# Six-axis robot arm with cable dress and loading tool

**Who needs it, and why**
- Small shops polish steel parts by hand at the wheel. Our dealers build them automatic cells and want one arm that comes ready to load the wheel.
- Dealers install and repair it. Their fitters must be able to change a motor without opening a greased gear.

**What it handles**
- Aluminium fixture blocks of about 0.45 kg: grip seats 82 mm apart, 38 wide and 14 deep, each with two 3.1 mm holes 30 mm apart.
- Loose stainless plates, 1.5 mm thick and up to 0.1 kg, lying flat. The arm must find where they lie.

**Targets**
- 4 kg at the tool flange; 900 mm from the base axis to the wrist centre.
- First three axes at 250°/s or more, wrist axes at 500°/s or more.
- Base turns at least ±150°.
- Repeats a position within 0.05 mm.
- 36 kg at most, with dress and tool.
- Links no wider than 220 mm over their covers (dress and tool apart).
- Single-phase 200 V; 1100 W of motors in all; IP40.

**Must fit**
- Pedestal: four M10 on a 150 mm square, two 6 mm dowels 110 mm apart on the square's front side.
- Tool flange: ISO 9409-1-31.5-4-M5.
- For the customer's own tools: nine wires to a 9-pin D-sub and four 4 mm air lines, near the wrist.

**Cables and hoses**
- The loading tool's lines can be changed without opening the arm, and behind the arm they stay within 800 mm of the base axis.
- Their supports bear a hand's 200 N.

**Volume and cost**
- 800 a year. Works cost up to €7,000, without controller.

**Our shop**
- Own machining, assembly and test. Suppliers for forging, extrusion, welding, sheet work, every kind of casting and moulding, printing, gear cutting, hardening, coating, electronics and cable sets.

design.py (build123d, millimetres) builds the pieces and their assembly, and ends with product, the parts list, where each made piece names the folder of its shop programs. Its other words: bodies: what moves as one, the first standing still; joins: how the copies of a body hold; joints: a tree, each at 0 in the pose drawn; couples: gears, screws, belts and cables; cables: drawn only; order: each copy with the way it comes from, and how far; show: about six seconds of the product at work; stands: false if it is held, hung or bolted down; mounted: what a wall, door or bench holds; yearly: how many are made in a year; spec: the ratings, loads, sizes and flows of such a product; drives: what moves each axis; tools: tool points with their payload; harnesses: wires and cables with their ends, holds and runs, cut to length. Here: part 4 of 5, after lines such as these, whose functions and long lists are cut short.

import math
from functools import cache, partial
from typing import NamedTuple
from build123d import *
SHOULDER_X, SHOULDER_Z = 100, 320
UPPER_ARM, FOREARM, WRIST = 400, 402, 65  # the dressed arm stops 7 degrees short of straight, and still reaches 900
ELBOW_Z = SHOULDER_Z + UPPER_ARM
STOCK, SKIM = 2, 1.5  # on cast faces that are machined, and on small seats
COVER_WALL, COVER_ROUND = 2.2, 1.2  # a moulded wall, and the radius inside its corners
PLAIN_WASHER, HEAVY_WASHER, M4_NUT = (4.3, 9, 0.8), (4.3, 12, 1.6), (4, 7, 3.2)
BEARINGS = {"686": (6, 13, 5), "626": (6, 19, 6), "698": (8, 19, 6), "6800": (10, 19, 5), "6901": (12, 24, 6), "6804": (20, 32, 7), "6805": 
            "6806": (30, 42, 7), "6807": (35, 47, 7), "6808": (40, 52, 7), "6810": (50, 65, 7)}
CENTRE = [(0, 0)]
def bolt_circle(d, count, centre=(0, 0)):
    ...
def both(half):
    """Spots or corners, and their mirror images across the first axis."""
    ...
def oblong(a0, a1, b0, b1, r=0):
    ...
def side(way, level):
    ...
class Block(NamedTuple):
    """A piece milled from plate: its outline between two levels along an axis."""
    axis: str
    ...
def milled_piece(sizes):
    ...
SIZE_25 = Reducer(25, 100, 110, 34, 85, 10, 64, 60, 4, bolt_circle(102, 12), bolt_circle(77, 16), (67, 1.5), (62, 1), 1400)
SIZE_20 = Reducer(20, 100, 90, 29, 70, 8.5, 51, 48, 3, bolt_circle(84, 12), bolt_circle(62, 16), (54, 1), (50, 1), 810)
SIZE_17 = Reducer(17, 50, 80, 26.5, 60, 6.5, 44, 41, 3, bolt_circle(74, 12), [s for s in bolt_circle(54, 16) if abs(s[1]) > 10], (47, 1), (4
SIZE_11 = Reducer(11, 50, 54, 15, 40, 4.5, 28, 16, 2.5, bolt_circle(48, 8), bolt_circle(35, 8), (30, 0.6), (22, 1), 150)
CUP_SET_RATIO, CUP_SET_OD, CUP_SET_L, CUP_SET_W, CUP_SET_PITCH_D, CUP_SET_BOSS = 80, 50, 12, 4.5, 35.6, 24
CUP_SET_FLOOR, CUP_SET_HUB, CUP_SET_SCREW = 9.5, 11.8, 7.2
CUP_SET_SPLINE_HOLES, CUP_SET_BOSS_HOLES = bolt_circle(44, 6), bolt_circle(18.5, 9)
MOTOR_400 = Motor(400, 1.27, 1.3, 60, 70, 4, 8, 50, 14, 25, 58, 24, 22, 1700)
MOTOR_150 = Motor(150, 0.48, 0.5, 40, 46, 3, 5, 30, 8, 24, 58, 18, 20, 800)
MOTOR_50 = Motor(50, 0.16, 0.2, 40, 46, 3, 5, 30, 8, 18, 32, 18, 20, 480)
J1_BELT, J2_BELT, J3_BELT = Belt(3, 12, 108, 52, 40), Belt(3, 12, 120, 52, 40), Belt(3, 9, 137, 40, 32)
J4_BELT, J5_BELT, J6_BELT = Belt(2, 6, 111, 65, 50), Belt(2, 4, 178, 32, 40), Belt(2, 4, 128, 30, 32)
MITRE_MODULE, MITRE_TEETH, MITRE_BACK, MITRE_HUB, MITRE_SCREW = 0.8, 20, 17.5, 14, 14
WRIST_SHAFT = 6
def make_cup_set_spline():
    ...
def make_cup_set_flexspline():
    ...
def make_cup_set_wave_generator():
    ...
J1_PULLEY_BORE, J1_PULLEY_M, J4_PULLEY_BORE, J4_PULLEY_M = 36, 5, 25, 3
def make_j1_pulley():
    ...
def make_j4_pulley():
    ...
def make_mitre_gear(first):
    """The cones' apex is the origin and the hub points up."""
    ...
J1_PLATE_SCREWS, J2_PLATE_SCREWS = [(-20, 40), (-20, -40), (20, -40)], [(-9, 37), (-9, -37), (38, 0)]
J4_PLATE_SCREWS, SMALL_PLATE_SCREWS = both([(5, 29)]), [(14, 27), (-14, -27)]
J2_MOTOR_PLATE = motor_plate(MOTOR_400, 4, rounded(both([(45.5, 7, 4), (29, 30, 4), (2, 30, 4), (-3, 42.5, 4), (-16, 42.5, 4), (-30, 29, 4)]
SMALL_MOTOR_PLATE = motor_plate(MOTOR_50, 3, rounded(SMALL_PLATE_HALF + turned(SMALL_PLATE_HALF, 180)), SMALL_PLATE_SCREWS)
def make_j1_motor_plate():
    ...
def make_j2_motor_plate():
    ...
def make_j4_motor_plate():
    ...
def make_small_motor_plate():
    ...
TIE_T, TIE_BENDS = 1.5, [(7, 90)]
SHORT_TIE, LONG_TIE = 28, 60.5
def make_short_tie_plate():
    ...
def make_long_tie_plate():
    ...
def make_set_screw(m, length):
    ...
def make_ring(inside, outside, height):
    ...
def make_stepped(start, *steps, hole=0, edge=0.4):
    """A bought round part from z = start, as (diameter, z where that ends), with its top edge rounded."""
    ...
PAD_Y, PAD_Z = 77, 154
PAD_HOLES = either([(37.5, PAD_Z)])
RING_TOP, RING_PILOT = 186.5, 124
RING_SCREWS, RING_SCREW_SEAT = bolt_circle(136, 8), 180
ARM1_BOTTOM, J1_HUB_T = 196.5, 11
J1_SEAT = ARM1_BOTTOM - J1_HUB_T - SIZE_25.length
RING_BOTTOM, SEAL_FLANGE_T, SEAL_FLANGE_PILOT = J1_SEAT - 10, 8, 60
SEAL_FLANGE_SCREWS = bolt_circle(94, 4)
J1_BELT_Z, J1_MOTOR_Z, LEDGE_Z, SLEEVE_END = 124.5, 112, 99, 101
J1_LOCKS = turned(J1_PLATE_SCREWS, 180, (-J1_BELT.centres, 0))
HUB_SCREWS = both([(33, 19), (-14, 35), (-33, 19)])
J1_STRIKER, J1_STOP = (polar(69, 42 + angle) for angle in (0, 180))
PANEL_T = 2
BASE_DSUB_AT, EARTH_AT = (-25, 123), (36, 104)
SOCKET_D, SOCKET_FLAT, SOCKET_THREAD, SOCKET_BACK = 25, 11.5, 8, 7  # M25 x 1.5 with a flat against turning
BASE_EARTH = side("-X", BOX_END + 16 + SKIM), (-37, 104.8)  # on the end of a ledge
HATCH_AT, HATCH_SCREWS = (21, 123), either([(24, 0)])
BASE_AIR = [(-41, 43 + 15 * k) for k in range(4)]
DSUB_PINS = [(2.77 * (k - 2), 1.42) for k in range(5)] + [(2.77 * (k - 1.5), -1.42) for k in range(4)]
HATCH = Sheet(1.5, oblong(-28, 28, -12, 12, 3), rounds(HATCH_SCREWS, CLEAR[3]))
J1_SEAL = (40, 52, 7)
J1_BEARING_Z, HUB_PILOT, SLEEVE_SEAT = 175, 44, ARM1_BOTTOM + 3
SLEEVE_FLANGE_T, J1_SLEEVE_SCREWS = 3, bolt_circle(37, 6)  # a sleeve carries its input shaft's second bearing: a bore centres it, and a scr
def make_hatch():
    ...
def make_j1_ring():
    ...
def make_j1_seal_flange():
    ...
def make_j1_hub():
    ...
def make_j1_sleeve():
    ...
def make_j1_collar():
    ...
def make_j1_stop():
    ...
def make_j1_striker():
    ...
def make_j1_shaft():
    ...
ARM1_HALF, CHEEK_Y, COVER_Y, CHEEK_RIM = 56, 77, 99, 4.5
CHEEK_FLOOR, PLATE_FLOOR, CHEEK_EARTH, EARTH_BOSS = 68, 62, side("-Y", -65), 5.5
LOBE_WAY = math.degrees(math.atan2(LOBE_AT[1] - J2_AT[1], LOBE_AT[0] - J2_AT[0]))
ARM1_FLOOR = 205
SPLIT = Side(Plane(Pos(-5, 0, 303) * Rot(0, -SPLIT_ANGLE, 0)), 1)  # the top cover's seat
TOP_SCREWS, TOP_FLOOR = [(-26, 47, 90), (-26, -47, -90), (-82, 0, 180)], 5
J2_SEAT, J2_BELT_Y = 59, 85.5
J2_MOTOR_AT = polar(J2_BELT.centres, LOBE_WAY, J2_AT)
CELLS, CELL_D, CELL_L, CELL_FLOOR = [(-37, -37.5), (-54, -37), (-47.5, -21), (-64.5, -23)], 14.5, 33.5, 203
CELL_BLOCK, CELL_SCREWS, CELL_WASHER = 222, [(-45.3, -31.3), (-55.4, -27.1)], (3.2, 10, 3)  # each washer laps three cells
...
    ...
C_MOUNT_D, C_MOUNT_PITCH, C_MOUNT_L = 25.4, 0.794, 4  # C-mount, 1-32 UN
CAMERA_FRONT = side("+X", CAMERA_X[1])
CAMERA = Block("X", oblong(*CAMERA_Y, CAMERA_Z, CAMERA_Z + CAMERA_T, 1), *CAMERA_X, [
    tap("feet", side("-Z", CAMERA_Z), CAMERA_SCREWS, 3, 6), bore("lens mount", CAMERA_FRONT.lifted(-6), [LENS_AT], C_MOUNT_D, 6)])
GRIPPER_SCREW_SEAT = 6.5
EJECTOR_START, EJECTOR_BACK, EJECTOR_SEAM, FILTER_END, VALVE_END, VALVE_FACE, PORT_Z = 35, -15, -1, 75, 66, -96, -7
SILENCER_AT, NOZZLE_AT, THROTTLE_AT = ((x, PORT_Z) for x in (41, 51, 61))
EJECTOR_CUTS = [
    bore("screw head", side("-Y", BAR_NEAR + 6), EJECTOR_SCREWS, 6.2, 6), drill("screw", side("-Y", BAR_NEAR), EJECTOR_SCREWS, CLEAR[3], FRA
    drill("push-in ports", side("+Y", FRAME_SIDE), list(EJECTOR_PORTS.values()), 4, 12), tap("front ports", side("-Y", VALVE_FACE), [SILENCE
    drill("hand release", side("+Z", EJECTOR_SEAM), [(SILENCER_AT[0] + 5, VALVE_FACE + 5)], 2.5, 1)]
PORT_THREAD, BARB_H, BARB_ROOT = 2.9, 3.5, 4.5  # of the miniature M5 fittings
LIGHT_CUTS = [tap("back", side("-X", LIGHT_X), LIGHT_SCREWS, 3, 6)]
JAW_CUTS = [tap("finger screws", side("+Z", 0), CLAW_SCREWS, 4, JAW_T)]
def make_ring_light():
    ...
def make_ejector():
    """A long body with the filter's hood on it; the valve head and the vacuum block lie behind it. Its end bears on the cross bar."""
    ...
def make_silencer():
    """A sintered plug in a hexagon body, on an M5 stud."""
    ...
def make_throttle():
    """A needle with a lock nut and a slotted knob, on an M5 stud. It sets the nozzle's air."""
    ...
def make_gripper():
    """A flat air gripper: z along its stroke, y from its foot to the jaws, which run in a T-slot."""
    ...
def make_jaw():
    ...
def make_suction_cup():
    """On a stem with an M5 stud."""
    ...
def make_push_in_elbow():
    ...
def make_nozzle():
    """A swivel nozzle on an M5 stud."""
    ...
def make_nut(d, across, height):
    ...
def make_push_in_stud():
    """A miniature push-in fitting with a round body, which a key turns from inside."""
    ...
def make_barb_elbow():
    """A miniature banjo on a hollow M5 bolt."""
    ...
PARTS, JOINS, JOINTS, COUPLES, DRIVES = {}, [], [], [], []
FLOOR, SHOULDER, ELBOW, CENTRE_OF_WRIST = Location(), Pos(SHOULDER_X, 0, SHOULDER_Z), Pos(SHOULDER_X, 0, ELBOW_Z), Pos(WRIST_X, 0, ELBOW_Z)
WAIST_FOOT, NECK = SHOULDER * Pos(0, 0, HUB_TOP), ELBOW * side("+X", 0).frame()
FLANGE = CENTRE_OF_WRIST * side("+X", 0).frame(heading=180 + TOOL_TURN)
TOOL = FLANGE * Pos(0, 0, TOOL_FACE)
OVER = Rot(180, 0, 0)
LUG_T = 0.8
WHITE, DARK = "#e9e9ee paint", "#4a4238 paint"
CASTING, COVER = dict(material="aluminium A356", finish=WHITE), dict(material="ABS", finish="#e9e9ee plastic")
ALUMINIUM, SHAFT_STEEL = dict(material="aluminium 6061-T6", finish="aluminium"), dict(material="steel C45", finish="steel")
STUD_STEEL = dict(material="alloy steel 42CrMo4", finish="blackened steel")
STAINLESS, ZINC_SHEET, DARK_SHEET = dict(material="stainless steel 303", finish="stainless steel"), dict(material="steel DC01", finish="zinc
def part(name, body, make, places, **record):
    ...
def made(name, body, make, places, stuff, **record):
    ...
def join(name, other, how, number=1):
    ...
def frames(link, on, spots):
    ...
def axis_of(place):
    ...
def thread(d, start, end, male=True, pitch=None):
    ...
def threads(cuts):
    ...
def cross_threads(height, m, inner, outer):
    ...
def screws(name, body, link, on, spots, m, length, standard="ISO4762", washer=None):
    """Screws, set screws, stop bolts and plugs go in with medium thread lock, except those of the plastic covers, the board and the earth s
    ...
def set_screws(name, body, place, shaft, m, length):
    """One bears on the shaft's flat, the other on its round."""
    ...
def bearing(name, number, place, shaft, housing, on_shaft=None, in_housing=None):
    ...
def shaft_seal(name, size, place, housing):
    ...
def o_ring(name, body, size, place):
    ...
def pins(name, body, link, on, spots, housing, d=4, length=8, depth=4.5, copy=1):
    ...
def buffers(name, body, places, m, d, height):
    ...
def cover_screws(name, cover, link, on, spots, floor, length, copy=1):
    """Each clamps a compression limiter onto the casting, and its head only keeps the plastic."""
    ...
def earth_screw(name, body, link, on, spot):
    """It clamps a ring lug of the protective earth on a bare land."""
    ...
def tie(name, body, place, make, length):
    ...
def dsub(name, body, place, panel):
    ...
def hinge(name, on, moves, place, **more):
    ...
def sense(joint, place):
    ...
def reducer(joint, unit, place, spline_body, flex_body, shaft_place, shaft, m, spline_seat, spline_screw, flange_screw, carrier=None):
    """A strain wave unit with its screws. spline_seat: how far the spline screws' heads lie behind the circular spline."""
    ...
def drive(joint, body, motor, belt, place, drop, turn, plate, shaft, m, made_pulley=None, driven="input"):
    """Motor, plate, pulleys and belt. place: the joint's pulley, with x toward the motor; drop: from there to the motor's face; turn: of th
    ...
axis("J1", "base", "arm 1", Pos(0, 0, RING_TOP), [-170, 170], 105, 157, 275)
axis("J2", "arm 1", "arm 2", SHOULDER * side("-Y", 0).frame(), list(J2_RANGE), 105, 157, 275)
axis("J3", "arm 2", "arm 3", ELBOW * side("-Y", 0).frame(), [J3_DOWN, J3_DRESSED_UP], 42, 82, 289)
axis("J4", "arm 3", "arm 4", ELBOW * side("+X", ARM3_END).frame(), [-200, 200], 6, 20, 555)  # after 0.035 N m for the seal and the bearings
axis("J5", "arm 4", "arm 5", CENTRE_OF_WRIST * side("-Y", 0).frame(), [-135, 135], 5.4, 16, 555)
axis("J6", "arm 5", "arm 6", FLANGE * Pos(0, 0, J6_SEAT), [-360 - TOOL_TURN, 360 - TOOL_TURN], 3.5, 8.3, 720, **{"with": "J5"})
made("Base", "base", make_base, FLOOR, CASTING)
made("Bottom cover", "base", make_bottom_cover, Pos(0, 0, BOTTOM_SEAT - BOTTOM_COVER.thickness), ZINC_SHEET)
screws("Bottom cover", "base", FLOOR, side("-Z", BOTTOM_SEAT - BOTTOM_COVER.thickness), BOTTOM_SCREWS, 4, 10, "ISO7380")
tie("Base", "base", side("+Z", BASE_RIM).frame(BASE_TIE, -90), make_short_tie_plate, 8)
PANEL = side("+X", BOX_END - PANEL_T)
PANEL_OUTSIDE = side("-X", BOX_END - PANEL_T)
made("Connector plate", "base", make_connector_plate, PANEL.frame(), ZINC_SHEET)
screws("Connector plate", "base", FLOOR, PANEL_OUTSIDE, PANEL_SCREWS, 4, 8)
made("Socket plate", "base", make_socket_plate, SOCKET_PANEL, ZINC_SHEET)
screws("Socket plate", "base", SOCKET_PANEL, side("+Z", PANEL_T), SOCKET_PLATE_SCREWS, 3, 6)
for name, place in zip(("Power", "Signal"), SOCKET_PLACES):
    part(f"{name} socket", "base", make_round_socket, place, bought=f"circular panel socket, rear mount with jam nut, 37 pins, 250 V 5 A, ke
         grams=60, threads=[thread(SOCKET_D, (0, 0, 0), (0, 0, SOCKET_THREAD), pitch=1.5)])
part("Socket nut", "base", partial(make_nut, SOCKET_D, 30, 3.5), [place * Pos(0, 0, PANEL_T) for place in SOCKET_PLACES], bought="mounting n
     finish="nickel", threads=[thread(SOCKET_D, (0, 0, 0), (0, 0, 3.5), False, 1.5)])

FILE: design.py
dsub("Base user socket", "base", PANEL_OUTSIDE.lifted(-PANEL_T).frame(BASE_DSUB_AT, 180), PANEL_T)
part("Base air fitting", "base", partial(make_stepped, -10, (8, 0), (12, 5), (10, 20), (9, 23), hole=4), frames(FLOOR, PANEL_OUTSIDE, BASE_AIR), bought="push-in bulkhead union for 4 mm tube",
     material="brass", finish="nickel", grams=9, threads=[thread(8, (0, 0, 0), (0, 0, -10))])
part("Base air fitting nut", "base", partial(make_nut, 8, 13, 4), frames(FLOOR, PANEL.lifted(PANEL_T), BASE_AIR), bought="ISO4035 M8")
screws("Earth", "base", FLOOR, PANEL_OUTSIDE, [EARTH_AT], 4, 12)
EARTH_FACE = PANEL.lifted(PANEL_T + M4_NUT[2])  # the lug lies between two nuts
part("Earth nut", "base", partial(make_nut, *M4_NUT), [on.frame(EARTH_AT) for on in (PANEL.lifted(PANEL_T), EARTH_FACE.lifted(LUG_T))], bought="ISO4032 M4")
earth_screw("Base", "base", FLOOR, *BASE_EARTH)
made("Rear hatch", "base", make_hatch, PANEL_OUTSIDE.frame(HATCH_AT), ZINC_SHEET)
screws("Rear hatch", "base", PARTS["Rear hatch"].places[0], side("+Z", HATCH.thickness), HATCH_SCREWS, 3, 6, "ISO7380")
J1_PLACE = side("+Z", J1_SEAT).frame(heading=180)
made("J1 ring", "base", make_j1_ring, FLOOR, ALUMINIUM)
screws("J1 ring", "base", FLOOR, side("+Z", RING_SCREW_SEAT), RING_SCREWS, 6, 25)
made("J1 seal flange", "base", make_j1_seal_flange, FLOOR, ALUMINIUM)
screws("J1 seal flange", "base", FLOOR, side("-Z", RING_BOTTOM - SEAL_FLANGE_T), SEAL_FLANGE_SCREWS, 4, 14)
o_ring("J1 flange O-ring", "base", (59.7, 1.5), Pos(0, 0, RING_BOTTOM + 1))
shaft_seal("J1 shaft seal", J1_SEAL, Pos(0, 0, RING_BOTTOM + 1), "J1 seal flange")
made("J1 hub", "arm 1", make_j1_hub, FLOOR, ALUMINIUM)
made("J1 sleeve", "arm 1", make_j1_sleeve, FLOOR, STAINLESS)
screws("J1 sleeve", "arm 1", FLOOR, side("+Z", SLEEVE_SEAT + SLEEVE_FLANGE_T), J1_SLEEVE_SCREWS, 3, 10, "ISO7380")  # liquid gasket under each sleeve's flange keeps the grease in
made("J1 collar", "arm 1", make_j1_collar, FLOOR, ALUMINIUM)
part("J1 collar set screw", "arm 1", partial(make_set_screw, 4, 6), side("+X", 21).frame((0, SLEEVE_END + 3.5)), bought="ISO4026 M4x6")
made("J1 input shaft", "J1 input", make_j1_shaft, J1_PLACE, SHAFT_STEEL)
reducer("J1", SIZE_25, J1_PLACE, "base", "arm 1", J1_PLACE, 40, 5, 5, 20, 30)
drive("J1", "base", MOTOR_400, J1_BELT, side("+Z", J1_BELT_Z).frame(heading=180), J1_BELT_Z - J1_MOTOR_Z, 90, make_j1_motor_plate, J1_PULLEY_BORE, J1_PULLEY_M, make_j1_pulley)
screws("J1 motor plate", "base", FLOOR, side("-Z", LEDGE_Z), J1_LOCKS, 4, 20, washer=HEAVY_WASHER)
bearing("J1 upper bearing", "6807", Pos(0, 0, J1_BEARING_Z), "J1 input shaft", "J1 hub", "press")
bearing("J1 lower bearing", "6806", Pos(0, 0, SLEEVE_END + 8), "J1 sleeve", "J1 pulley", in_housing="press")

# Arm 1 and J2
made("Arm 1", "arm 1", make_arm1, FLOOR, CASTING)
screws("Arm 1", "arm 1", FLOOR, side("+Z", ARM1_FLOOR), HUB_SCREWS, 6, 18)
made("J1 stop", "base", make_j1_stop, side("+Z", RING_TOP).frame(J1_STOP), STUD_STEEL)
join("J1 stop", "J1 ring", "glue")
made("J1 striker", "arm 1", make_j1_striker, side("-Z", ARM1_BOTTOM).frame(J1_STRIKER), STUD_STEEL)
join("J1 striker", "Arm 1", "glue")
part("Access plug", "arm 1", partial(make_stepped, 0, (12.6, 5), edge=1), frames(FLOOR, side("+Z", 283.5), both(HUB_SCREWS[:1])), bought="blanking bung for a 12 mm hole", material="rubber EPDM",
     finish="white rubber")  # over the two front screws of arm 1
join("Access plug", "Arm 1", "press")
buffers("J2 stop", "arm 1", frames(SHOULDER, side("+Y", -ARM1_HALF), ARM1_PLATE.stops), STOP_M, STOP_D, J2_STOP[2])
made("Arm 1 plate", "arm 1", make_arm1_plate, SHOULDER, CASTING)
screws("Arm 1 plate", "arm 1", SHOULDER, side("-Y", -PLATE_FLOOR), ARM1_PLATE.screws, 4, 12)
pins("Arm 1 plate pin", "arm 1", SHOULDER, side("-Y", -ARM1_HALF), ARM1_PLATE.pins, "Arm 1")
tie("Arm 1", "arm 1", side("+Z", ARM1_FLOOR + SKIM).frame(ARM1_TIE, -90), make_short_tie_plate, 8)
tie("Shoulder", "arm 1", SHOULDER * side("-Y", -PLATE_FLOOR).frame(ARM1_PLATE.tie, LOBE_WAY - 90), make_short_tie_plate, 6)
earth_screw("Arm 1", "arm 1", SHOULDER, CHEEK_EARTH, ARM1_PLATE.earth)
CHEEKS = {"left": side("+Y", CHEEK_Y), "right": side("-Y", -CHEEK_Y)}
made("Arm 1 side cover", "arm 1", make_arm1_cover, [SHOULDER * on.frame(heading=LOBE_WAY) for on in CHEEKS.values()], COVER)
made("Arm 2 side cover", "arm 2", make_arm2_cover, [ELBOW * CHEEKS["left"].frame(heading=180), ELBOW * CHEEKS["right"].frame()], COVER)
for k, (hand, on) in enumerate(CHEEKS.items(), 1):
    cover_screws(f"Arm 1 {hand} cover", "Arm 1 side cover", SHOULDER, on, ARM1_PLATE.cover_screws, SIDE_COVER_FLOOR, 20, k)
    cover_screws(f"Arm 2 {hand} cover", "Arm 2 side cover", ELBOW, on, ARM2_PLATE.cover_screws, SIDE_COVER_FLOOR, 20, k)
LABEL = Block("Z", oblong(-24, 24, -12, 12, 2), 0, 0.2, [])
for joint, body, cover, place in (("J2", "arm 1", "Arm 1 side cover", side("+Y", COVER_Y).frame(J2_MOTOR_AT, 180)),
                                  ("J3", "arm 2", "Arm 2 side cover", ELBOW * side("+Y", COVER_Y).frame(J3_MOTOR_AT, 180))):
    part(f"{joint} motor label", body, partial(milled_piece, LABEL), place, bought="adhesive warning label 48 x 24: the brake comes off with the motor, prop the arm first",
         material="PC", finish="yellow plastic")
    join(f"{joint} motor label", cover, "glue")
made("Arm 1 top cover", "arm 1", make_top_cover, SPLIT.frame(), COVER)
cover_screws("Arm 1 top cover", "Arm 1 top cover", FLOOR, SPLIT, TOP_SCREWS, TOP_FLOOR, 12)
part("Encoder cell", "arm 1", partial(make_stepped, 0, (CELL_D, CELL_L - 1), (5, CELL_L)), frames(FLOOR, side("+Z", CELL_FLOOR), CELLS), bought="lithium cell ER14335, 3.6 V 1.65 Ah, with leads",
     material="steel", finish="purple plastic", grams=13)
CELL_CLAMP = side("+Z", CELL_FLOOR + CELL_L - 1.3)  # the rubber is drawn 0.3 into the cells' shoulders
part("Cell clamp washer", "arm 1", partial(make_ring, *CELL_WASHER), frames(FLOOR, CELL_CLAMP, CELL_SCREWS), bought="steel-backed rubber washer {} x {} x {}".format(*CELL_WASHER),
     material="rubber EPDM", finish="black rubber", grams=1.5)
screws("Cell clamp", "arm 1", FLOOR, CELL_CLAMP.lifted(CELL_WASHER[2]), CELL_SCREWS, 3, 25)
GYRO = Pos(*BOARD_AT, ARM1_FLOOR)
BOARD = GYRO * Pos(0, 0, 4 + POST)
part("Gyro sensor", "arm 1", make_gyro, GYRO, bought="quartz gyro sensor unit, 5 V, with leads", material="aluminium", finish="black paint", grams=14)
part("Board post", "arm 1", make_post, frames(GYRO, side("+Z", 4), BOARD_HOLES), bought="hexagon standoff M3 x 20, male and female", material="brass", finish="brass",
     threads=[thread(3, (0, 0, 0), (0, 0, -10)), thread(3, (0, 0, POST), (0, 0, POST - 7), False)])
made("Battery board", "arm 1", make_battery_board, BOARD, dict(material="FR4", finish="green"))
screws("Battery board", "arm 1", BOARD, side("+Z", 1.6), BOARD_HOLES, 3, 6)
made("Arm 2 hub", "arm 2", make_arm2_hub, SHOULDER, CASTING)
J2_FACE = side("-Y", J2_SEAT)
J2_PLACE = SHOULDER * J2_FACE.frame(heading=LOBE_WAY)
made("J2 input shaft", "J2 input", make_j2_shaft, J2_PLACE, SHAFT_STEEL)
reducer("J2", SIZE_25, SHOULDER * J2_FACE.frame(), "arm 1", "arm 2", J2_PLACE, 15, 5, CHEEK_FLOOR - J2_SEAT, 20, 30)
drive("J2", "arm 1", MOTOR_400, J2_BELT, SHOULDER * side("+Y", J2_BELT_Y).frame(heading=LOBE_WAY), J2_BELT_Y - CHEEK_FLOOR, 0, make_j2_motor_plate, 12, 5)
screws("J2 motor plate", "arm 1", PARTS["J2 motor plate"].places[0], side("+Z", J2_MOTOR_PLATE.thickness), J2_PLATE_SCREWS, 4, 18, washer=PLAIN_WASHER)
shaft_seal("J2 shaft seal", (15, 26, 7), J2_PLACE * Pos(0, 0, -7), "Arm 1")
bearing("J2 outer bearing", "6901", SHOULDER * side("+Y", CHEEK_Y - 7).frame(), "J2 input shaft", "Arm 1", "glue", "glue")
bearing("J2 inner bearing", "6901", J2_PLACE * Pos(0, 0, SIZE_25.length), "J2 input shaft", "Arm 2 hub", "press")
bearing("J2 trunnion bearing", "6810", SHOULDER * side("-Y", 7 - ARM2_HALF).frame(), "Arm 1 plate", "Arm 2 hub", in_housing="press")

# Arm 2 and J3
made("Arm 2 waist", "arm 2", make_waist, WAIST_FOOT, CASTING)
screws("Waist foot", "arm 2", WAIST_FOOT, side("+Z", WAIST_SCREW_SEAT), WAIST_SCREWS, 6, 20)
screws("Waist head", "arm 2", WAIST_FOOT, side("-Z", FORK_SCREW_SEAT), FORK_SCREWS, 6, 20)
made("Arm 2 fork", "arm 2", make_arm2_fork, ELBOW, CASTING)
pins("Waist foot pin", "arm 2", WAIST_FOOT, side("+Z", 0), WAIST_PINS, "Arm 2 hub")
pins("Waist head pin", "arm 2", WAIST_FOOT, side("-Z", WAIST), WAIST_PINS, "Arm 2 fork")
made("Arm 2 plate", "arm 2", make_arm2_plate, ELBOW, CASTING)
screws("Arm 2 plate", "arm 2", ELBOW, side("-Y", -PLATE_FLOOR), ARM2_PLATE.screws, 4, 16)
pins("Arm 2 plate pin", "arm 2", ELBOW, side("-Y", -ARM2_HALF), ARM2_PLATE.pins, "Arm 2 fork")
tie("Arm 2", "arm 2", ELBOW * side("-Y", -PLATE_FLOOR).frame(ARM2_PLATE.tie, 180), make_short_tie_plate, 8)
earth_screw("Arm 2", "arm 2", ELBOW, CHEEK_EARTH, ARM2_PLATE.earth)
made("Arm 3", "arm 3", make_arm3, ELBOW, CASTING)
earth_screw("Arm 3", "arm 3", ELBOW, *ARM3_EARTH)
screws("Arm 3 side", "arm 3", ELBOW, side("+Y", SIDE_BOLT_SEAT), SIDE_BOLTS, 6, 8)
J3_FACE = side("-Y", J3_SEAT)
J3_PLACE = ELBOW * J3_FACE.frame(heading=J3_MOTOR_WAY)
made("J3 input shaft", "J3 input", make_j3_shaft, J3_PLACE, SHAFT_STEEL)
reducer("J3", SIZE_20, ELBOW * J3_FACE.frame(), "arm 2", "arm 3", J3_PLACE, 12, 4, CHEEK_FLOOR - J3_SEAT, 20, 25)
drive("J3", "arm 2", MOTOR_150, J3_BELT, ELBOW * side("+Y", J3_BELT_Y).frame(heading=J3_MOTOR_WAY), J3_BELT_Y - CHEEK_FLOOR, -90, make_small_motor_plate, 10, 4)
screws("J3 motor plate", "arm 2", PARTS["J3 motor plate"].places[0], side("+Z", SMALL_MOTOR_PLATE.thickness), SMALL_PLATE_SCREWS, 4, 12, washer=PLAIN_WASHER)
shaft_seal("J3 shaft seal", (12, 22, 7), J3_PLACE * Pos(0, 0, -7), "Arm 2 fork")
bearing("J3 outer bearing", "6800", ELBOW * side("+Y", CHEEK_Y - 6).frame(), "J3 input shaft", "Arm 2 fork", "glue", "glue")
bearing("J3 inner bearing", "6800", J3_PLACE * Pos(0, 0, SIZE_20.length), "J3 input shaft", "Arm 3", "press")
bearing("J3 trunnion bearing", "6808", ELBOW * side("-Y", 7 - ARM3_BOSS).frame(), "Arm 2 plate", "Arm 3", in_housing="press")
for joint, body, place, unit, number in (("J2", "arm 2", J2_PLACE, SIZE_25, "6901"), ("J3", "arm 3", J3_PLACE, SIZE_20, "6800")):
    _, od, width = BEARINGS[number]
    part(f"{joint} wave washer", body, partial(make_ring, od - 5, od - 0.3, 1), place * Pos(0, 0, unit.length + width), bought=f"wave washer for a {od} mm bearing, 2 high when free",
         material="spring steel", finish="black steel", flexible=True)  # drawn as a flat ring of its fitted height

# Arm 3 and J4
buffers("J3 stop", "arm 2", frames(ELBOW, side("+Y", -ARM2_HALF), ARM2_PLATE.stops), STOP_M, STOP_D, J3_STOP[2])
part("Lamp", "arm 3", partial(make_stepped, -10, (8, 0), (15, 3), (14, 12), edge=6), ELBOW * side("+Z", LAMP_SEAT).frame(LAMP_AT), bought="LED signal lamp 24 V 20 mA, M8, with leads",
     material="PC", finish="white plastic", grams=6, threads=[thread(8, (0, 0, 0), (0, 0, -10))])
made("Arm 3 head cover", "arm 3", make_head_cover, ELBOW * side("-X", -ARM3_END).frame(heading=180), COVER)
cover_screws("Arm 3 head cover", "Arm 3 head cover", ELBOW, side("-X", -ARM3_END), HEAD_SCREWS, HEAD_FLOOR, 16)
made("Arm 3 belly cover", "arm 3", make_belly_cover, ELBOW * side("-Z", ARM3_BOTTOM).frame(), COVER)
screws("Arm 3 belly cover", "arm 3", ELBOW, side("-Z", ARM3_BOTTOM - COVER_WALL), BELLY_SCREWS, 3, 8)
tie("Arm 3", "arm 3", ELBOW * side("-Z", ARM3_CEILING).frame(ARM3_TIE, 90), make_long_tie_plate, 8)
J4_FACE = side("+X", J4_SEAT)
J4_PLACE = ELBOW * J4_FACE.frame(heading=-90)
made("J4 input shaft", "J4 input", make_j4_shaft, J4_PLACE, SHAFT_STEEL)
made("J4 sleeve holder", "arm 4", make_j4_holder, J4_PLACE, ALUMINIUM)
made("J4 sleeve", "arm 4", make_j4_sleeve, J4_PLACE, STAINLESS)
screws("J4 sleeve", "arm 4", J4_PLACE, side("+Z", J4_SLEEVE_SEAT + SLEEVE_FLANGE_T), J4_SLEEVE_SCREWS, 3, 8, "ISO7380")
part("J4 sleeve end bush", "arm 4", make_end_bush, J4_PLACE * Pos(0, 0, J4_SLEEVE.start), bought="push-on end bush for 20 mm steel conduit", material="PA6", finish="white plastic")
join("J4 sleeve end bush", "J4 sleeve", "press")
reducer("J4", SIZE_17, ELBOW * J4_FACE.frame(), "arm 3", "arm 4", J4_PLACE, 25, 3, J4_SEAT - J4_WALL, 16, 28)
drive("J4", "arm 3", MOTOR_50, J4_BELT, ELBOW * side("+X", J4_BELT_X).frame(heading=-90), J4_BELT_X - J4_MOTOR_X, 90, make_j4_motor_plate, J4_PULLEY_BORE, J4_PULLEY_M, make_j4_pulley)
screws("J4 motor plate", "arm 3", ELBOW, side("+X", LUG[1]), J4_LOCKS, 4, 16, washer=HEAVY_WASHER)
shaft_seal("J4 shaft seal", (25, 35, 4), J4_PLACE * Pos(0, 0, -5), "Arm 3")
bearing("J4 front bearing", "6805", J4_PLACE * Pos(0, 0, J4_HOLDER.start), "J4 input shaft", "J4 sleeve holder", "press")
bearing("J4 rear bearing", "6804", J4_PLACE * Pos(0, 0, J4_REAR_BEARING), "J4 sleeve", "J4 pulley", "glue", "press")

# Arm 4
made("Arm 4 neck", "arm 4", make_neck, NECK, CASTING)
screws("Arm 4 neck", "arm 4", NECK, side("-Z", NECK_FLANGE), NECK_SCREWS, 4, 16)
made("Arm 4 fork", "arm 4", make_arm4, CENTRE_OF_WRIST, CASTING)

part("Harness bush", "arm 4", partial(make_ring, 13, BUSH_D + 0.6, BUSH_L), NECK * Pos(0, 0, NECK_END + 2), bought=f"slit cable bush 13 x {BUSH_D} x {BUSH_L}", material="rubber EPDM", finish="black rubber")
join("Harness bush", "Arm 4 fork", "press")  # drawn without the slit that lets it round the harness
earth_screw("Arm 4", "arm 4", CENTRE_OF_WRIST, *ARM4_EARTH)
pins("Neck pin", "arm 4", CENTRE_OF_WRIST, side("-X", ARM4_REAR), NECK_PIN, "Arm 4 fork")
FORK_SIDES = {"left": side("+Y", ARM4_HALF), "right": side("-Y", -ARM4_HALF)}
made("Arm 4 side cover", "arm 4", make_arm4_cover, [CENTRE_OF_WRIST * on.frame() for on in FORK_SIDES.values()], COVER)
for hand, on in FORK_SIDES.items():
    screws(f"Arm 4 {hand} cover", "arm 4", CENTRE_OF_WRIST, on.lifted(COVER_WALL), ARM4_SCREWS, 3, 8)
USER = CENTRE_OF_WRIST * USER_BACK.frame()
made("User plate", "arm 4", make_user_plate, USER, ALUMINIUM)
screws("User plate", "arm 4", USER, side("+Z", USER_PLATE_T), USER_SCREWS, 3, 6, "ISO7380")
dsub("User socket", "arm 4", USER * Pos(*USER_DSUB_AT), USER_PLATE_T)
MINIATURE = dict(material="brass", finish="nickel", threads=[thread(5, (0, 0, 0), (0, 0, -PORT_THREAD))])
part("User air fitting", "arm 4", make_push_in_stud, frames(USER, side("+Z", USER_PLATE_T), USER_AIR), bought="miniature push-in fitting M5, 4 mm tube, round body 8, inner hexagon", **MINIATURE, grams=2.7)
part("User air elbow", "arm 4", make_barb_elbow, [USER * side("-Z", -USER_BOSS).frame(spot, way) for spot, way in zip(USER_AIR, (215, 198, -18, -35))],
     bought="miniature barbed banjo elbow M5, 4 mm tube", **MINIATURE, grams=3)

# Wrist: J5 on the left, J6 from the right through a mitre pair
made("Arm 5 wrist body", "arm 5", make_wrist, CENTRE_OF_WRIST, CASTING)
LEFT, RIGHT = (CENTRE_OF_WRIST * side(way, 0).frame(heading=heading) for way, heading in (("+Y", 0), ("-Y", 180)))
J5_SET = LEFT * Pos(0, 0, J5_SEAT)
J5_PLACE = J5_SET * Rot(0, 0, 180)
made("J5 bearing holder", "arm 4", make_j5_holder, LEFT, STAINLESS)
screws("J5 bearing holder", "arm 4", LEFT, side("+Z", TRUNNION_TOP), J5_HOLDER_SCREWS, 3, 6, "ISO7380")
bearing("J5 main bearing", "6808", LEFT * Pos(0, 0, J5_BEARING_Y), "J5 bearing holder", "Arm 5 wrist body", in_housing="press")
shaft_seal("J5 left seal", J5_SEAL, LEFT * Pos(0, 0, WRIST_HALF) * OVER, "Arm 5 wrist body")
made("J5 input shaft", "J5 input", make_j5_shaft, J5_PLACE, SHAFT_STEEL)
CUP_SET = dict(bought=f"strain wave reducer, flat cup component set 14, {CUP_SET_RATIO} to 1", material="alloy steel", finish="grey steel")
part("J5 circular spline", "arm 5", make_cup_set_spline, J5_SET, **CUP_SET, grams=28)
part("J5 flexspline", "arm 4", make_cup_set_flexspline, J5_SET, **CUP_SET, grams=10)
part("J5 wave generator", "J5 input", make_cup_set_wave_generator, J5_PLACE, **CUP_SET, grams=24, threads=cross_threads(CUP_SET_SCREW, 3, WRIST_SHAFT / 2, CUP_SET_HUB / 2))
set_screws("J5 wave generator", "J5 input", J5_PLACE * Pos(0, 0, CUP_SET_SCREW), WRIST_SHAFT, 3, 3)
screws("J5 spline", "arm 5", J5_SET, side("+Z", CUP_SET_W), CUP_SET_SPLINE_HOLES, 3, 10, "ISO7380")
screws("J5 flexspline", "arm 4", J5_SET, side("-Z", CUP_SET_FLOOR), CUP_SET_BOSS_HOLES, 3, 8, "ISO7380")
hinge("J5 input", "arm 4", "J5 input", J5_PLACE)
COUPLES.append({"follows": "J5 input", "drive": "J5", "ratio": (CUP_SET_RATIO + 1) * sense("J5", J5_PLACE), "unit": True, "between": ["J5 wave generator-1", "J5 circular spline-1"]})
drive("J5", "arm 4", MOTOR_50, J5_BELT, CENTRE_OF_WRIST * side("+Y", WRIST_BELT_Y).frame(heading=180), WRIST_BELT_Y - ARM4_FLOOR, 180, make_small_motor_plate, WRIST_SHAFT, 3)
for name, y in zip(("inner", "outer"), J5_INPUT_BEARINGS):
    bearing(f"J5 {name} bearing", "686", LEFT * Pos(0, 0, y), "J5 input shaft", "J5 bearing holder", "press")
made("J6 trunnion", "arm 4", make_j6_trunnion, RIGHT, STAINLESS)
screws("J6 trunnion", "arm 4", RIGHT, side("+Z", TRUNNION_TOP), TRUNNION_SCREWS, 3, 6)
bearing("J5 trunnion bearing", "6804", RIGHT * Pos(0, 0, J5_BEARING_Y), "J6 trunnion", "Arm 5 wrist body", in_housing="press")
part("J5 trunnion shim", "arm 4", partial(make_ring, *TRUNNION_SHIM), RIGHT * Pos(0, 0, J5_SEAL_Y), bought="shim ring {:.0f} x {} x {}".format(*TRUNNION_SHIM), material="steel", finish="bright steel")
shaft_seal("J5 right seal", J5_RIGHT_SEAL, RIGHT * Pos(0, 0, WRIST_HALF) * OVER, "Arm 5 wrist body")
made("J6 cross shaft", "J6 cross", make_j6_cross_shaft, RIGHT, SHAFT_STEEL)
bearing("J6 inner cross bearing", "686", RIGHT * Pos(0, 0, TRUNNION_END), "J6 cross shaft", "J6 trunnion", "press")
bearing("J6 outer cross bearing", "686", RIGHT * Pos(0, 0, TRUNNION_TOP - 5), "J6 cross shaft", "J6 trunnion", "press")
AHEAD = CENTRE_OF_WRIST * side("+X", 0).frame()
J6_PLACE = AHEAD * Pos(0, 0, J6_SEAT) * OVER
made("J6 input shaft", "J6 input", make_j6_shaft, AHEAD, SHAFT_STEEL)
reducer("J6", SIZE_11, J6_PLACE, "arm 6", "arm 5", J6_PLACE, WRIST_SHAFT, 3, WRIST - 3 - J6_SEAT, 14, 14, "arm 5")
for name in ("J6 circular spline", "J6 spline screw"):  # these have turned with the flange
    PARTS[name].places[:] = [FLANGE * AHEAD.inverse() * place for place in PARTS[name].places]
bearing("J6 rear bearing", "626", AHEAD * Pos(0, 0, J6_BEARINGS[0]), "J6 input shaft", "Arm 5 wrist body", "press")
bearing("J6 front bearing", "698", AHEAD * Pos(0, 0, J6_BEARINGS[1]), "J6 input shaft", "Arm 5 wrist body", "press")
for name, body, place, first in (("J6 driving mitre gear", "J6 cross", RIGHT, 0), ("J6 driven mitre gear", "J6 input", AHEAD, 180 / MITRE_TEETH)):
    part(name, body, partial(make_mitre_gear, first), place, bought=f"mitre bevel gear, module {MITRE_MODULE}, {MITRE_TEETH} teeth, hardened, bore {WRIST_SHAFT}, {name.split()[1]}",
         material="alloy steel", finish="black steel", threads=cross_threads(MITRE_SCREW, 3, WRIST_SHAFT / 2, MITRE_HUB / 2))
    set_screws(name, body, place * Pos(0, 0, MITRE_SCREW), WRIST_SHAFT, 3, 4)
for name, body, places, t in (("J6 cross shim", "J6 cross", frames(RIGHT, side("+Z", MITRE_BACK), CENTRE) + frames(RIGHT, side("+Z", TRUNNION_TOP), CENTRE), TRUNNION_END - MITRE_BACK),
                              ("J5 input shim", "J5 input", LEFT * Pos(0, 0, TRUNNION_TOP), 0.5),
                              ("J6 input shim", "J6 input", AHEAD * Pos(0, 0, MITRE_BACK), J6_BEARINGS[0] - MITRE_BACK)):  # they lead the gears' thrust into the bearings and set the backlash
    part(name, body, partial(make_ring, WRIST_SHAFT + 0.1, 8, t), places, bought=f"shim ring {WRIST_SHAFT} x 8 x {t}", material="steel", finish="bright steel")
hinge("J6 cross", "arm 5", "J6 cross", RIGHT)  # on the axis of J5, and counted from arm 5
COUPLES.append({"follows": "J6 cross", "drive": "J6 input", "ratio": 1, "between": ["J6 driving mitre gear-1", "J6 driven mitre gear-1"]})
drive("J6", "arm 4", MOTOR_50, J6_BELT, RIGHT * Pos(0, 0, WRIST_BELT_Y), WRIST_BELT_Y - ARM4_FLOOR, 0, make_small_motor_plate, WRIST_SHAFT, 3, driven="cross")
for joint in ("J5", "J6"):
    screws(f"{joint} motor plate", "arm 4", PARTS[f"{joint} motor plate"].places[0], side("+Z", SMALL_MOTOR_PLATE.thickness), SMALL_PLATE_SCREWS, 4, 10, washer=PLAIN_WASHER)
made("Tool flange", "arm 6", make_tool_flange, FLANGE, STAINLESS)
shaft_seal("J6 seal", J6_SEAL, AHEAD * Pos(0, 0, NOSE_END) * OVER, "Arm 5 wrist body")

# Tool
made("Tool adapter", "arm 6", make_tool_adapter, FLANGE, ALUMINIUM)
made("Tool frame", "arm 6", make_tool_frame, TOOL, ALUMINIUM)
screws("Tool frame", "arm 6", TOOL, side("+Z", FRAME_SCREW_SEAT), TOOL_HOLES, 5, 16)
pins("Tool pin", "arm 6", FLANGE, side("+Z", WRIST), TOOL_PIN, "Tool flange", 5, 14)
made("Tool deck", "arm 6", make_deck, TOOL, ALUMINIUM)
pins("Tool deck pin", "arm 6", TOOL, side("+Z", FRAME_T), DECK_PINS, "Tool frame", 5, 14, 8)
screws("Tool deck", "arm 6", TOOL, side("-Z", FRAME_SCREW_SEAT), DECK_SCREWS, 5, 16)
screws("Tool channel", "arm 6", TOOL, side("+Z", CHANNEL_FLOOR), CHANNEL_SCREW, 4, 20, washer=PLAIN_WASHER)
screws("Tool rail", "arm 6", TOOL, side("+Z", DECK_TOP), RAIL_SCREW, 4, 20, washer=PLAIN_WASHER)
tie("Tool", "arm 6", TOOL * side("+Y", FRAME_FAR).frame(TOOL_TIE, 90), make_short_tie_plate, 6)
made("Camera bracket", "arm 6", make_camera_bracket, TOOL, ALUMINIUM)
screws("Camera bracket", "arm 6", TOOL, side("-Y", CAMERA_Y[0]), BRACKET_SCREWS, 4, 12, "ISO7380")
made("Camera seat", "arm 6", make_camera_seat, TOOL, ALUMINIUM)
screws("Camera seat", "arm 6", TOOL, side("-Y", CAMERA_Y[0]), SEAT_SCREWS, 3, 12, "ISO7380")
CAMERA_SET = dict(bought="GigE camera, 3 W by PoE at 48 V, with 16 mm lens", material="aluminium", finish=WHITE)
part("Camera", "arm 6", partial(milled_piece, CAMERA), TOOL, **CAMERA_SET, grams=150,
     threads=[*threads(CAMERA.cuts), thread(C_MOUNT_D, CAMERA_FRONT.at(LENS_AT), CAMERA_FRONT.lifted(-6).at(LENS_AT), False, C_MOUNT_PITCH)])
part("Camera lens", "arm 6", partial(make_stepped, -C_MOUNT_L, (C_MOUNT_D, 0), (27.5, 4), (LENS_D, LIGHT_X + 2 - CAMERA_X[1])), TOOL * CAMERA_FRONT.frame(LENS_AT), **CAMERA_SET, grams=70,
     threads=[thread(C_MOUNT_D, (0, 0, 0), (0, 0, -C_MOUNT_L), pitch=C_MOUNT_PITCH)])
screws("Camera", "arm 6", TOOL, side("-Z", CAMERA_SEAT_Z), CAMERA_SCREWS, 3, 14)
made("Light plate", "arm 6", make_light_plate, TOOL, ALUMINIUM)
part("Light plate set screw", "arm 6", partial(make_set_screw, 3, 12), TOOL * side("+Y", LENS_AT[0] + LENS_D / 2 + 12).frame((LIGHT_X - LIGHT_PLATE_T / 2, LENS_AT[1])), bought="ISO4026 M3x12")
part("Ring light", "arm 6", make_ring_light, TOOL, bought="LED ring light 88 x 48, 24 V 4 W, with M5 socket", material="aluminium", finish=WHITE, grams=110, threads=threads(LIGHT_CUTS))
screws("Ring light", "arm 6", TOOL, side("-X", LIGHT_X - LIGHT_PLATE_T), LIGHT_SCREWS, 3, 10, "ISO7380")
part("Vacuum ejector", "arm 6", make_ejector, TOOL, bought="vacuum ejector with filter and a throttled through port for the nozzle, push-in ports for 4 mm tube", material="PBT",
     finish="white plastic", grams=50, threads=threads(EJECTOR_CUTS))
screws("Vacuum ejector", "arm 6", TOOL, side("-Y", BAR_NEAR + 6), EJECTOR_SCREWS, 3, 20)
VALVE_FRONT = side("-Y", VALVE_FACE)
part("Ejector silencer", "arm 6", make_silencer, TOOL * VALVE_FRONT.frame(SILENCER_AT, 30), bought="sintered silencer M5", **MINIATURE, grams=2.5)
part("Nozzle throttle", "arm 6", make_throttle, TOOL * VALVE_FRONT.frame(THROTTLE_AT, 30), bought="screw-in needle throttle M5, with lock nut", **MINIATURE, grams=4)
part("Blow nozzle", "arm 6", make_nozzle, TOOL * VALVE_FRONT.frame(NOZZLE_AT), bought="swivel air nozzle 4 x 57, M5",
     material="stainless steel", finish="stainless steel", threads=[thread(5, (0, 0, 0), (0, 0, -4))])
GRIPPER = TOOL * Location(Plane((GRIPPER_X, *GRIPPER_AT), (0, 0, -1), (0, -1, 0)))
JAWS = [GRIPPER * Rot(0, turn, 0) * Pos(0, 0, JAW_FACE) for turn in (0, 180)]
GRIPPER_SET = dict(bought="flat parallel air gripper, two cylinders of bore 8 for each jaw, 42 N, stroke 12, 5 bar", material="aluminium", finish="aluminium")
part("Gripper", "arm 6", make_gripper, GRIPPER, **GRIPPER_SET, grams=90)
screws("Gripper", "arm 6", TOOL, side("+X", GRIPPER_X + GRIPPER_SCREW_SEAT), GRIPPER_SCREWS, 4, 12)
made("Finger spacer", ["near jaw", "far jaw"], make_finger_spacer, JAWS, ALUMINIUM)
made("Gripper finger", ["near jaw", "far jaw"], make_claw, JAWS, ALUMINIUM)

for k, (name, place) in enumerate(zip(("near", "far"), JAWS), 1):
    pins(f"Gripper {name} pin", f"{name} jaw", place, side("-Z", SPACER_T), CLAW_PINS, "Gripper finger", CLAW_PIN_D, CLAW_PIN_L, CLAW_PIN_DEPTH, k)
    part(f"Gripper {name} jaw", f"{name} jaw", make_jaw, place, **GRIPPER_SET, grams=20, threads=threads(JAW_CUTS))
    screws(f"Gripper {name} finger", f"{name} jaw", place, side("+Z", CLAW_SCREW_SEAT), CLAW_SCREWS, 4, 30)
    JOINTS.append({"name": f"{name} jaw", "type": "slide", "on": "arm 6", "moves": f"{name} jaw", "at": list(place.position), "axis": axis_of(place), "range": [0, JAW_STROKE]})  # from the grip on the work
    DRIVES.append({"joint": f"{name} jaw", "by": ["Gripper-1", f"Gripper {name} jaw-1"], "rated": 42, "peak": 50, "speed": 60})
part("Work carrier", "arm 6", make_carrier, TOOL, bought="polishing fixture block, as the cell delivers it", **ALUMINIUM, prop=True)
made("Cross bar", "arm 6", make_cross_bar, TOOL, ALUMINIUM | dict(material="aluminium 7075-T6"))
screws("Cross bar", "arm 6", TOOL, side("+X", GRIPPER_X - 3), BAR_SCREWS, 5, 12, "ISO7380")
SUCTION_HEAD = TOOL * Pos(*HEAD_AT, DECK_TOP)
made("Cup holder", "arm 6", make_cup_holder, SUCTION_HEAD, ALUMINIUM)
screws("Cup holder", "arm 6", SUCTION_HEAD, side("+Z", HEAD_FOOT), CUP_SCREWS, 4, 16, "ISO7380")
part("Vacuum plug", "arm 6", partial(make_set_screw, 5, 6), [SUCTION_HEAD * on.frame(*CROSS_WAY) for on in CUP_PLUGS], bought="ISO4026 M5x6")
part("Vacuum fitting", "arm 6", make_push_in_elbow, SUCTION_HEAD * side("-Z", 0).frame(VACUUM_PORT, 180), bought="push-in elbow M5, 4 mm tube, swivelling, 10 bar", material="brass",
     finish="nickel", grams=7.6, threads=[thread(5, (0, 0, 0), (0, 0, -4))])
part("Suction cup", "arm 6", make_suction_cup, frames(SUCTION_HEAD, side("+X", CUP_X), CUPS), bought="bellows suction cup 13 on an M5 stem", material="aluminium", finish="white plastic", grams=6,
     threads=[thread(5, (0, 0, 0), (0, 0, -5))])
part("Work blank", "arm 6", make_blank, SUCTION_HEAD * side("+X", CUP_X + CUP_L).frame(), bought="steel plate to be polished", material="stainless steel 304", finish="dark steel", prop=True)  # it hangs on the cups by their vacuum alone

# Dress pack
made("Base bracket", "base", make_base_bracket, side("+X", BRACKET_REAR).frame(), DARK_SHEET)
screws("Base bracket left", "base", FLOOR, side("+Y", PAD_Y + BASE_BRACKET_T), PAD_HOLES, 8, 16, "ISO7380")
screws("Base bracket right", "base", FLOOR, side("-Y", -PAD_Y - BASE_BRACKET_T), PAD_HOLES, 8, 16, "ISO7380")
ELBOW_TOP = ARM3_PAD + ELBOW_BRACKET_T
made("Elbow bracket", "arm 3", make_elbow_bracket, ELBOW * side("-Z", ELBOW_TOP).frame(), DARK_SHEET)
screws("Elbow bracket", "arm 3", ELBOW, side("+Z", ELBOW_TOP), ELBOW_HOLES, 4, 12, "ISO7380")
made("Wrist clamp", "arm 6", make_wrist_clamp, CENTRE_OF_WRIST, ALUMINIUM | dict(finish=DARK))
screws("Wrist clamp", "arm 6", CENTRE_OF_WRIST, side("-Y", -CLAMP_LUG_HALF), CLAMP_BOLT, 4, 25)
join("Wrist clamp", "Tool adapter", "clamp")
WRIST_BRACKET_X = CLAMP_X[1] + WRIST_BRACKET_T
made("Wrist bracket", "arm 6", make_wrist_bracket, CENTRE_OF_WRIST * side("-X", WRIST_BRACKET_X).frame(), DARK_SHEET)
screws("Wrist bracket", "arm 6", CENTRE_OF_WRIST, side("+X", WRIST_BRACKET_X), CLAMP_SCREWS, 4, 12, "ISO7380")
CONDUIT_END = CENTRE_OF_WRIST * side("+X", WRIST_BRACKET_X - 2 * WRIST_BRACKET_T - END_HOLDER_ALONG).frame((WRIST_BRACKET_Y + END_HOLDER_H, WRIST_BRACKET_Z), -90)
POLYAMIDE = dict(material="PA6", finish="#4f473b plastic")
for name, body, kind, bracket, place in (
        ("Base holder", "base", "gripping", BASE_BRACKET_T, side("+Z", BASE_HOLDER_Z).frame((BRACKET_REAR - HOLDER_H, 0), 90)),
        ("Rear elbow holder", "arm 3", "sliding", ELBOW_BRACKET_T, ELBOW * side("+X", REAR_HOLDER_X).frame((0, ELBOW_TOP + HOLDER_H))),
        ("Front elbow holder", "arm 3", "sliding", ELBOW_BRACKET_T, ELBOW * side("+X", FRONT_HOLDER_X).frame((0, ELBOW_TOP + HOLDER_H)))):
    part(name, body, partial(make_holder, kind), place, bought=f"conduit holder, size 29, latched, with {kind} half shells", **POLYAMIDE, grams=70, threads=threads(holder_cuts(HOLDER_H)))
    screws(name, body, place, side("-Y", -HOLDER_H - bracket), HOLDER_NUTS, 5, 12, "ISO7380")
part("Wrist holder", "arm 6", make_end_holder, CONDUIT_END, bought="heavy conduit end holder, size 29, latched, with swivelling half shells", **POLYAMIDE, grams=110,
     threads=threads(holder_cuts(END_HOLDER_H)))
screws("Wrist holder", "arm 6", CONDUIT_END, side("-Y", -END_HOLDER_H - WRIST_BRACKET_T), HOLDER_NUTS, 5, 12, "ISO7380")
part("Cable insert", "arm 6", make_cable_insert, CONDUIT_END, bought="slit strain relief insert for a conduit holder of size 29", material="rubber EPDM", finish="black rubber")
PROTECTOR_LINKS = ["base", "base", "arm 4", "arm 6"]  # they ride on the conduit and give way with it, and are fast to no link
PROTECTOR_PLACES = [Location(Plane(at, Vector(0, 0, 1).cross(Vector(way)), way)) for at, way in PROTECTORS]
part("Wear protector", PROTECTOR_LINKS, make_protector, PROTECTOR_PLACES, bought="ball wear protector for conduit size 29", **POLYAMIDE, grams=25)


def passing(name, along=0, copy=1):
    place = PARTS[name].places[copy - 1]
    return [PARTS[name].bodies[copy - 1], list((place * Pos(0, 0, along)).position), axis_of(place)]


# The conduit is cut to 1870, for the whole travel of J1, J2 and J3. Of that, 1220 hang in one free bow between base and elbow, behind the arm and to its left.
# It slides through the elbow holders, so the wrist draws on the bow too.
CONDUIT_BOW = [["base", [-282, 246, 258], [-0.74, 0.66, -0.13]], ["base", [-394, 298, 322], [-0.49, -0.04, 0.87]],
               ["base", [-375, 256, 459], [0.65, -0.49, 0.59]], ["base", [-234, 135, 600], [0.66, -0.48, 0.58]]]
CONDUIT = {"d": CONDUIT_D, "finish": POLYAMIDE["finish"], "through": [
    passing("Base holder", -HOLDER_W / 2), passing("Base holder", HOLDER_W / 2), passing("Wear protector"), passing("Wear protector", copy=2), *CONDUIT_BOW,
    passing("Rear elbow holder"), passing("Front elbow holder"), passing("Wear protector", copy=3), passing("Wear protector", copy=4), passing("Wrist holder", -INSERT_W / 2)]}


# ---------------------------------------------------------------- harness: all of it
# The controller stands in a cabinet of its own; its two-channel stop circuit cuts the motor power and lets the brakes close.
# Power socket, six pins an axis: U, V, W (200 V from that axis' amplifier; J1 and J2 2.6 A, J3 1.3 A, J4 to J6 0.6 A), earth, brake (24 V 0.3 A).
# Its last pin goes to the earth stud, and on by ring lugs to the base casting and to each link up to arm 4. The fuses are in the controller.
# Signal socket, five pins an axis: encoder supply (5 V 0.1 A), its twisted RS-485 pair and that pair's screen; then the gyro likewise (5 V 20 mA) and the lamp (24 V 20 mA).
# Battery board: 3.6 V through a diode for each cell and 100 ohms, 60 uA to each encoder. User socket and air fittings: nine wires and four tubes from the base to arm 4.
# All wires are fine-stranded for torsion, and greased where they cross a joint: in braid over J1 to J3, and loose over J4, where each takes the twist by itself.
# Every end beyond the base unplugs: lamp, gyro and user socket have short leads of their own.
# Loops behind the connector plate let it come 100 off, and the leads of the J1, J3, J5 and J6 motors let each be plugged outside its housing.
ENDS, WIRES, PAIRS = {}, [], []

MOTOR_AMPS = {MOTOR_400: 2.6, MOTOR_150: 1.3, MOTOR_50: 0.6}
MOTORS = dict(J1=MOTOR_400, J2=MOTOR_400, J3=MOTOR_150, J4=MOTOR_50, J5=MOTOR_50, J6=MOTOR_50)
ROUND_PINS = [*CENTRE, *(spot for ring in (1, 2, 3) for spot in bolt_circle(6 * ring, 6 * ring))]


def pointing(place, at, way):
    start, tip = ((place * Pos(point)).position for point in (Vector(at), Vector(at) + Vector(way)))
    return [round(v, 2) for v in start], [round(v, 4) for v in tip - start]


def end(name, piece, by, at, out, copy=1, row=(1, 0, 0), cups=(), **more):
    place = PARTS[piece].places[copy - 1]
    ENDS[name] = dict(zip(("at", "out"), pointing(place, at, out)), on=f"{piece}-{copy}", by=by, row=pointing(place, at, row)[1], **more)
    if cups:
        ENDS[name]["pins"] = {str(k): pointing(place, (*spot, at[2]), out)[0] for k, spot in enumerate(cups, 1)}


def connect(source, first, target, pin, size, cores, amps):
    WIRES.extend([signal, f"{source}.{first + k}", f"{target}.{pin + k}", f"{size} PTFE flex {colour}", amps] for k, (signal, colour) in enumerate(cores))


def serial_cores(name):
    return [("+5V", "red"), ("0V", "black"), (f"{name}_A", "blue"), (f"{name}_B", "violet"), ("SCREEN", "green")]


def serial_link(first, target, name, amps):
    """Supply, data pair and screen, from five pins of the signal socket."""
    cores = serial_cores(name)
    connect("signal", first, target, 1, "AWG28", cores[:2], amps)
    PAIRS.append({"kind": "2x0.08 screened twisted pair with drain, robot cable", "d": 2.1, "from": "signal", "to": target,
                  "cores": [[net, str(first + k), str(1 + k), colour, 0.03] for k, (net, colour) in enumerate(cores[2:], 2)]})


def short_lead(name, unit, after, run, **conductors):
    """From a unit to its plug on the cable unit."""
    link = {**ENDS[f"{name} link"], "out": list(-LINKS[name][3]), "mates": f"Cable unit.{name} link"}
    return {"name": f"{name} lead", "after": after, "ends": {"link": link, unit: ENDS.pop(unit)}, "runs": [["link", *run, unit]], **conductors}


def straight_through(unit, size, cores, amps):
    return [[net, f"link.{k}", f"{unit}.{k}", f"{size} PTFE flex {colour}", amps] for k, (net, colour) in enumerate(cores, 1)]


def tied(name, height, bundle, along=(0, 1, 0), **more):
    at, way = pointing(PARTS[f"{name} tie plate"].places[0], (TIE_BENDS[0][0] + 2 * TIE_T + bundle / 2, 0, height - 6.5), along)
    return {"tie": f"{name} tie plate-1", "at": at, "along": way, **more}


for name in ("Power", "Signal"):
    end(name.lower(), f"{name} socket", "solder", (0, 0, -SOCKET_BACK), (0, 0, -1), cups=ROUND_PINS)
for name, piece in (("user in", "Base user socket"), ("user out", "User socket")):
    end(name, piece, "solder", (0, 0, -5), (0, 0, -1), cups=DSUB_PINS)
end("earth", "Earth nut", "ring M4", (0, 0, M4_NUT[2]), (0, -1, 0), row=(0, 0, 1))
LUGS = {"Base": (0, 1, -0.3), "Arm 1": (0.4, 0, 0.9), "Arm 2": (0.3, 0, 1), "Arm 3": (0, -1, 0), "Arm 4": (-1, 0, 0.3)}  # the way each wire leaves
for name, way in LUGS.items():
    at, row = pointing(PARTS[f"{name} earth screw"].places[0], (0, 0, -LUG_T), (0, 0, 1))
    ENDS[f"{name} earth"] = {"on": f"{name} earth screw-1", "by": "ring M4", "at": at, "out": way, "row": row}
LINKS = {"User": ("DF11 2x5", "arm 4", [358, -44, 724], Vector(-1, 0, 0)),  # under the right cover
         "Gyro": ("PicoBlade 5", "arm 1", [-44, 36, 256], Vector(1, 0, 0)),  # under the top cover
         "Lamp": ("PicoBlade 2", "arm 3", [56, -24, 756], Vector(0, 1, 0))}  # behind the head cover; it passes the lamp's thread
for name, (plug, body, at, out) in LINKS.items():
    ENDS[f"{name} link"] = {"by": plug, "body": body, "at": at, "row": [0, 0, 1], "out": list(out), "mates": f"{name} lead.link"}
end("gyro", "Gyro sensor", "lead", (6, 11, 8), (0, 1, 0))
end("lamp", "Lamp", "lead", (0, 0, -10), (0, 0, -1))
ENDS["backup"] = {"board": "Battery board-1", "ref": "J5"}
for k, (joint, motor) in enumerate(MOTORS.items()):
    power, signal, large = f"{joint} motor", f"{joint} encoder", motor is MOTOR_400
    end(power, f"{joint} motor brake", "Micro-Fit 2x3", motor.power_socket, (0, 1, 0), keyed=f"marked {joint}")
    end(signal, f"{joint} motor encoder", "JST GH 7", motor.signal_socket, (0, 1, 0), keyed=f"marked {joint}")
    connect("power", 6 * k + 1, power, 1, "AWG22" if large else "AWG24", [(f"{joint}_U", "red"), (f"{joint}_V", "white"), (f"{joint}_W", "black")], MOTOR_AMPS[motor])
    connect("power", 6 * k + 4, power, 4, "AWG22" if large else "AWG24", [("PE", "green-yellow")], 0)
    connect("power", 6 * k + 5, power, 5, "AWG26", [(f"{joint}_BRAKE", "yellow"), (f"{joint}_BRAKE_0V", "blue")], 0.3)
    serial_link(5 * k + 1, signal, joint, 0.1)
    connect("backup", 2 * k + 1, signal, 6, "AWG28", [("VBAT", "brown"), ("GND", "grey")], 0.001)
EARTH_CHAIN = [f"{name} earth" for name in LUGS]
for source, pin, target in (("power", 37, "earth"), ("earth", 1, "Base earth"), *((a, 1, b) for a, b in zip(EARTH_CHAIN, EARTH_CHAIN[1:]))):
    connect(source, pin, target, 1, "AWG18", [("PE", "green-yellow")], 0)
serial_link(31, "Gyro link", "GYRO", 0.02)
LAMP_CORES, USER_CORES = [("LAMP", "orange"), ("LAMP_0V", "black")], [(f"USER{k + 1}", "grey") for k in range(len(DSUB_PINS))]
connect("signal", 36, "Lamp link", 1, "AWG28", LAMP_CORES, 0.02)
connect("user in", 1, "User link", 1, "AWG26", USER_CORES, 1)
TUBES = range(1, len(BASE_AIR) + 1)
for k in TUBES:
    end(f"air in {k}", "Base air fitting", "fitting", (0, 0, -10), (0, 0, -1), k)
    end(f"air out {k}", "User air elbow", "fitting", (BARB_ROOT, 0, BARB_H), (1, 0, 0), k, (0, 1, 0))

HOLDS = {
    "rear": {"at": [-100, -44, 42], "along": [1, 0, -0.2]},
    "base": tied("Base", SHORT_TIE, 16),
    "arm 1": tied("Arm 1", SHORT_TIE, 15.5, (0, -0.6, 0.8)),
    "shoulder": tied("Shoulder", SHORT_TIE, 15),
    "waist": {"at": [100, -20, 480], "along": [0, 0, 1]},
    "arm 2": tied("Arm 2", SHORT_TIE, 14.5),
    "arm 3": tied("Arm 3", LONG_TIE, 13.6),
    "arm 4": {"by": "Harness bush-1", "at": [SHOULDER_X + NECK_END + 2 + BUSH_L / 2, 0, ELBOW_Z], "along": [1, 0, 0], "after": "Harness bush-1"}}


def sleeved(*via):
    return {"via": list(via), "cover": "braid"}
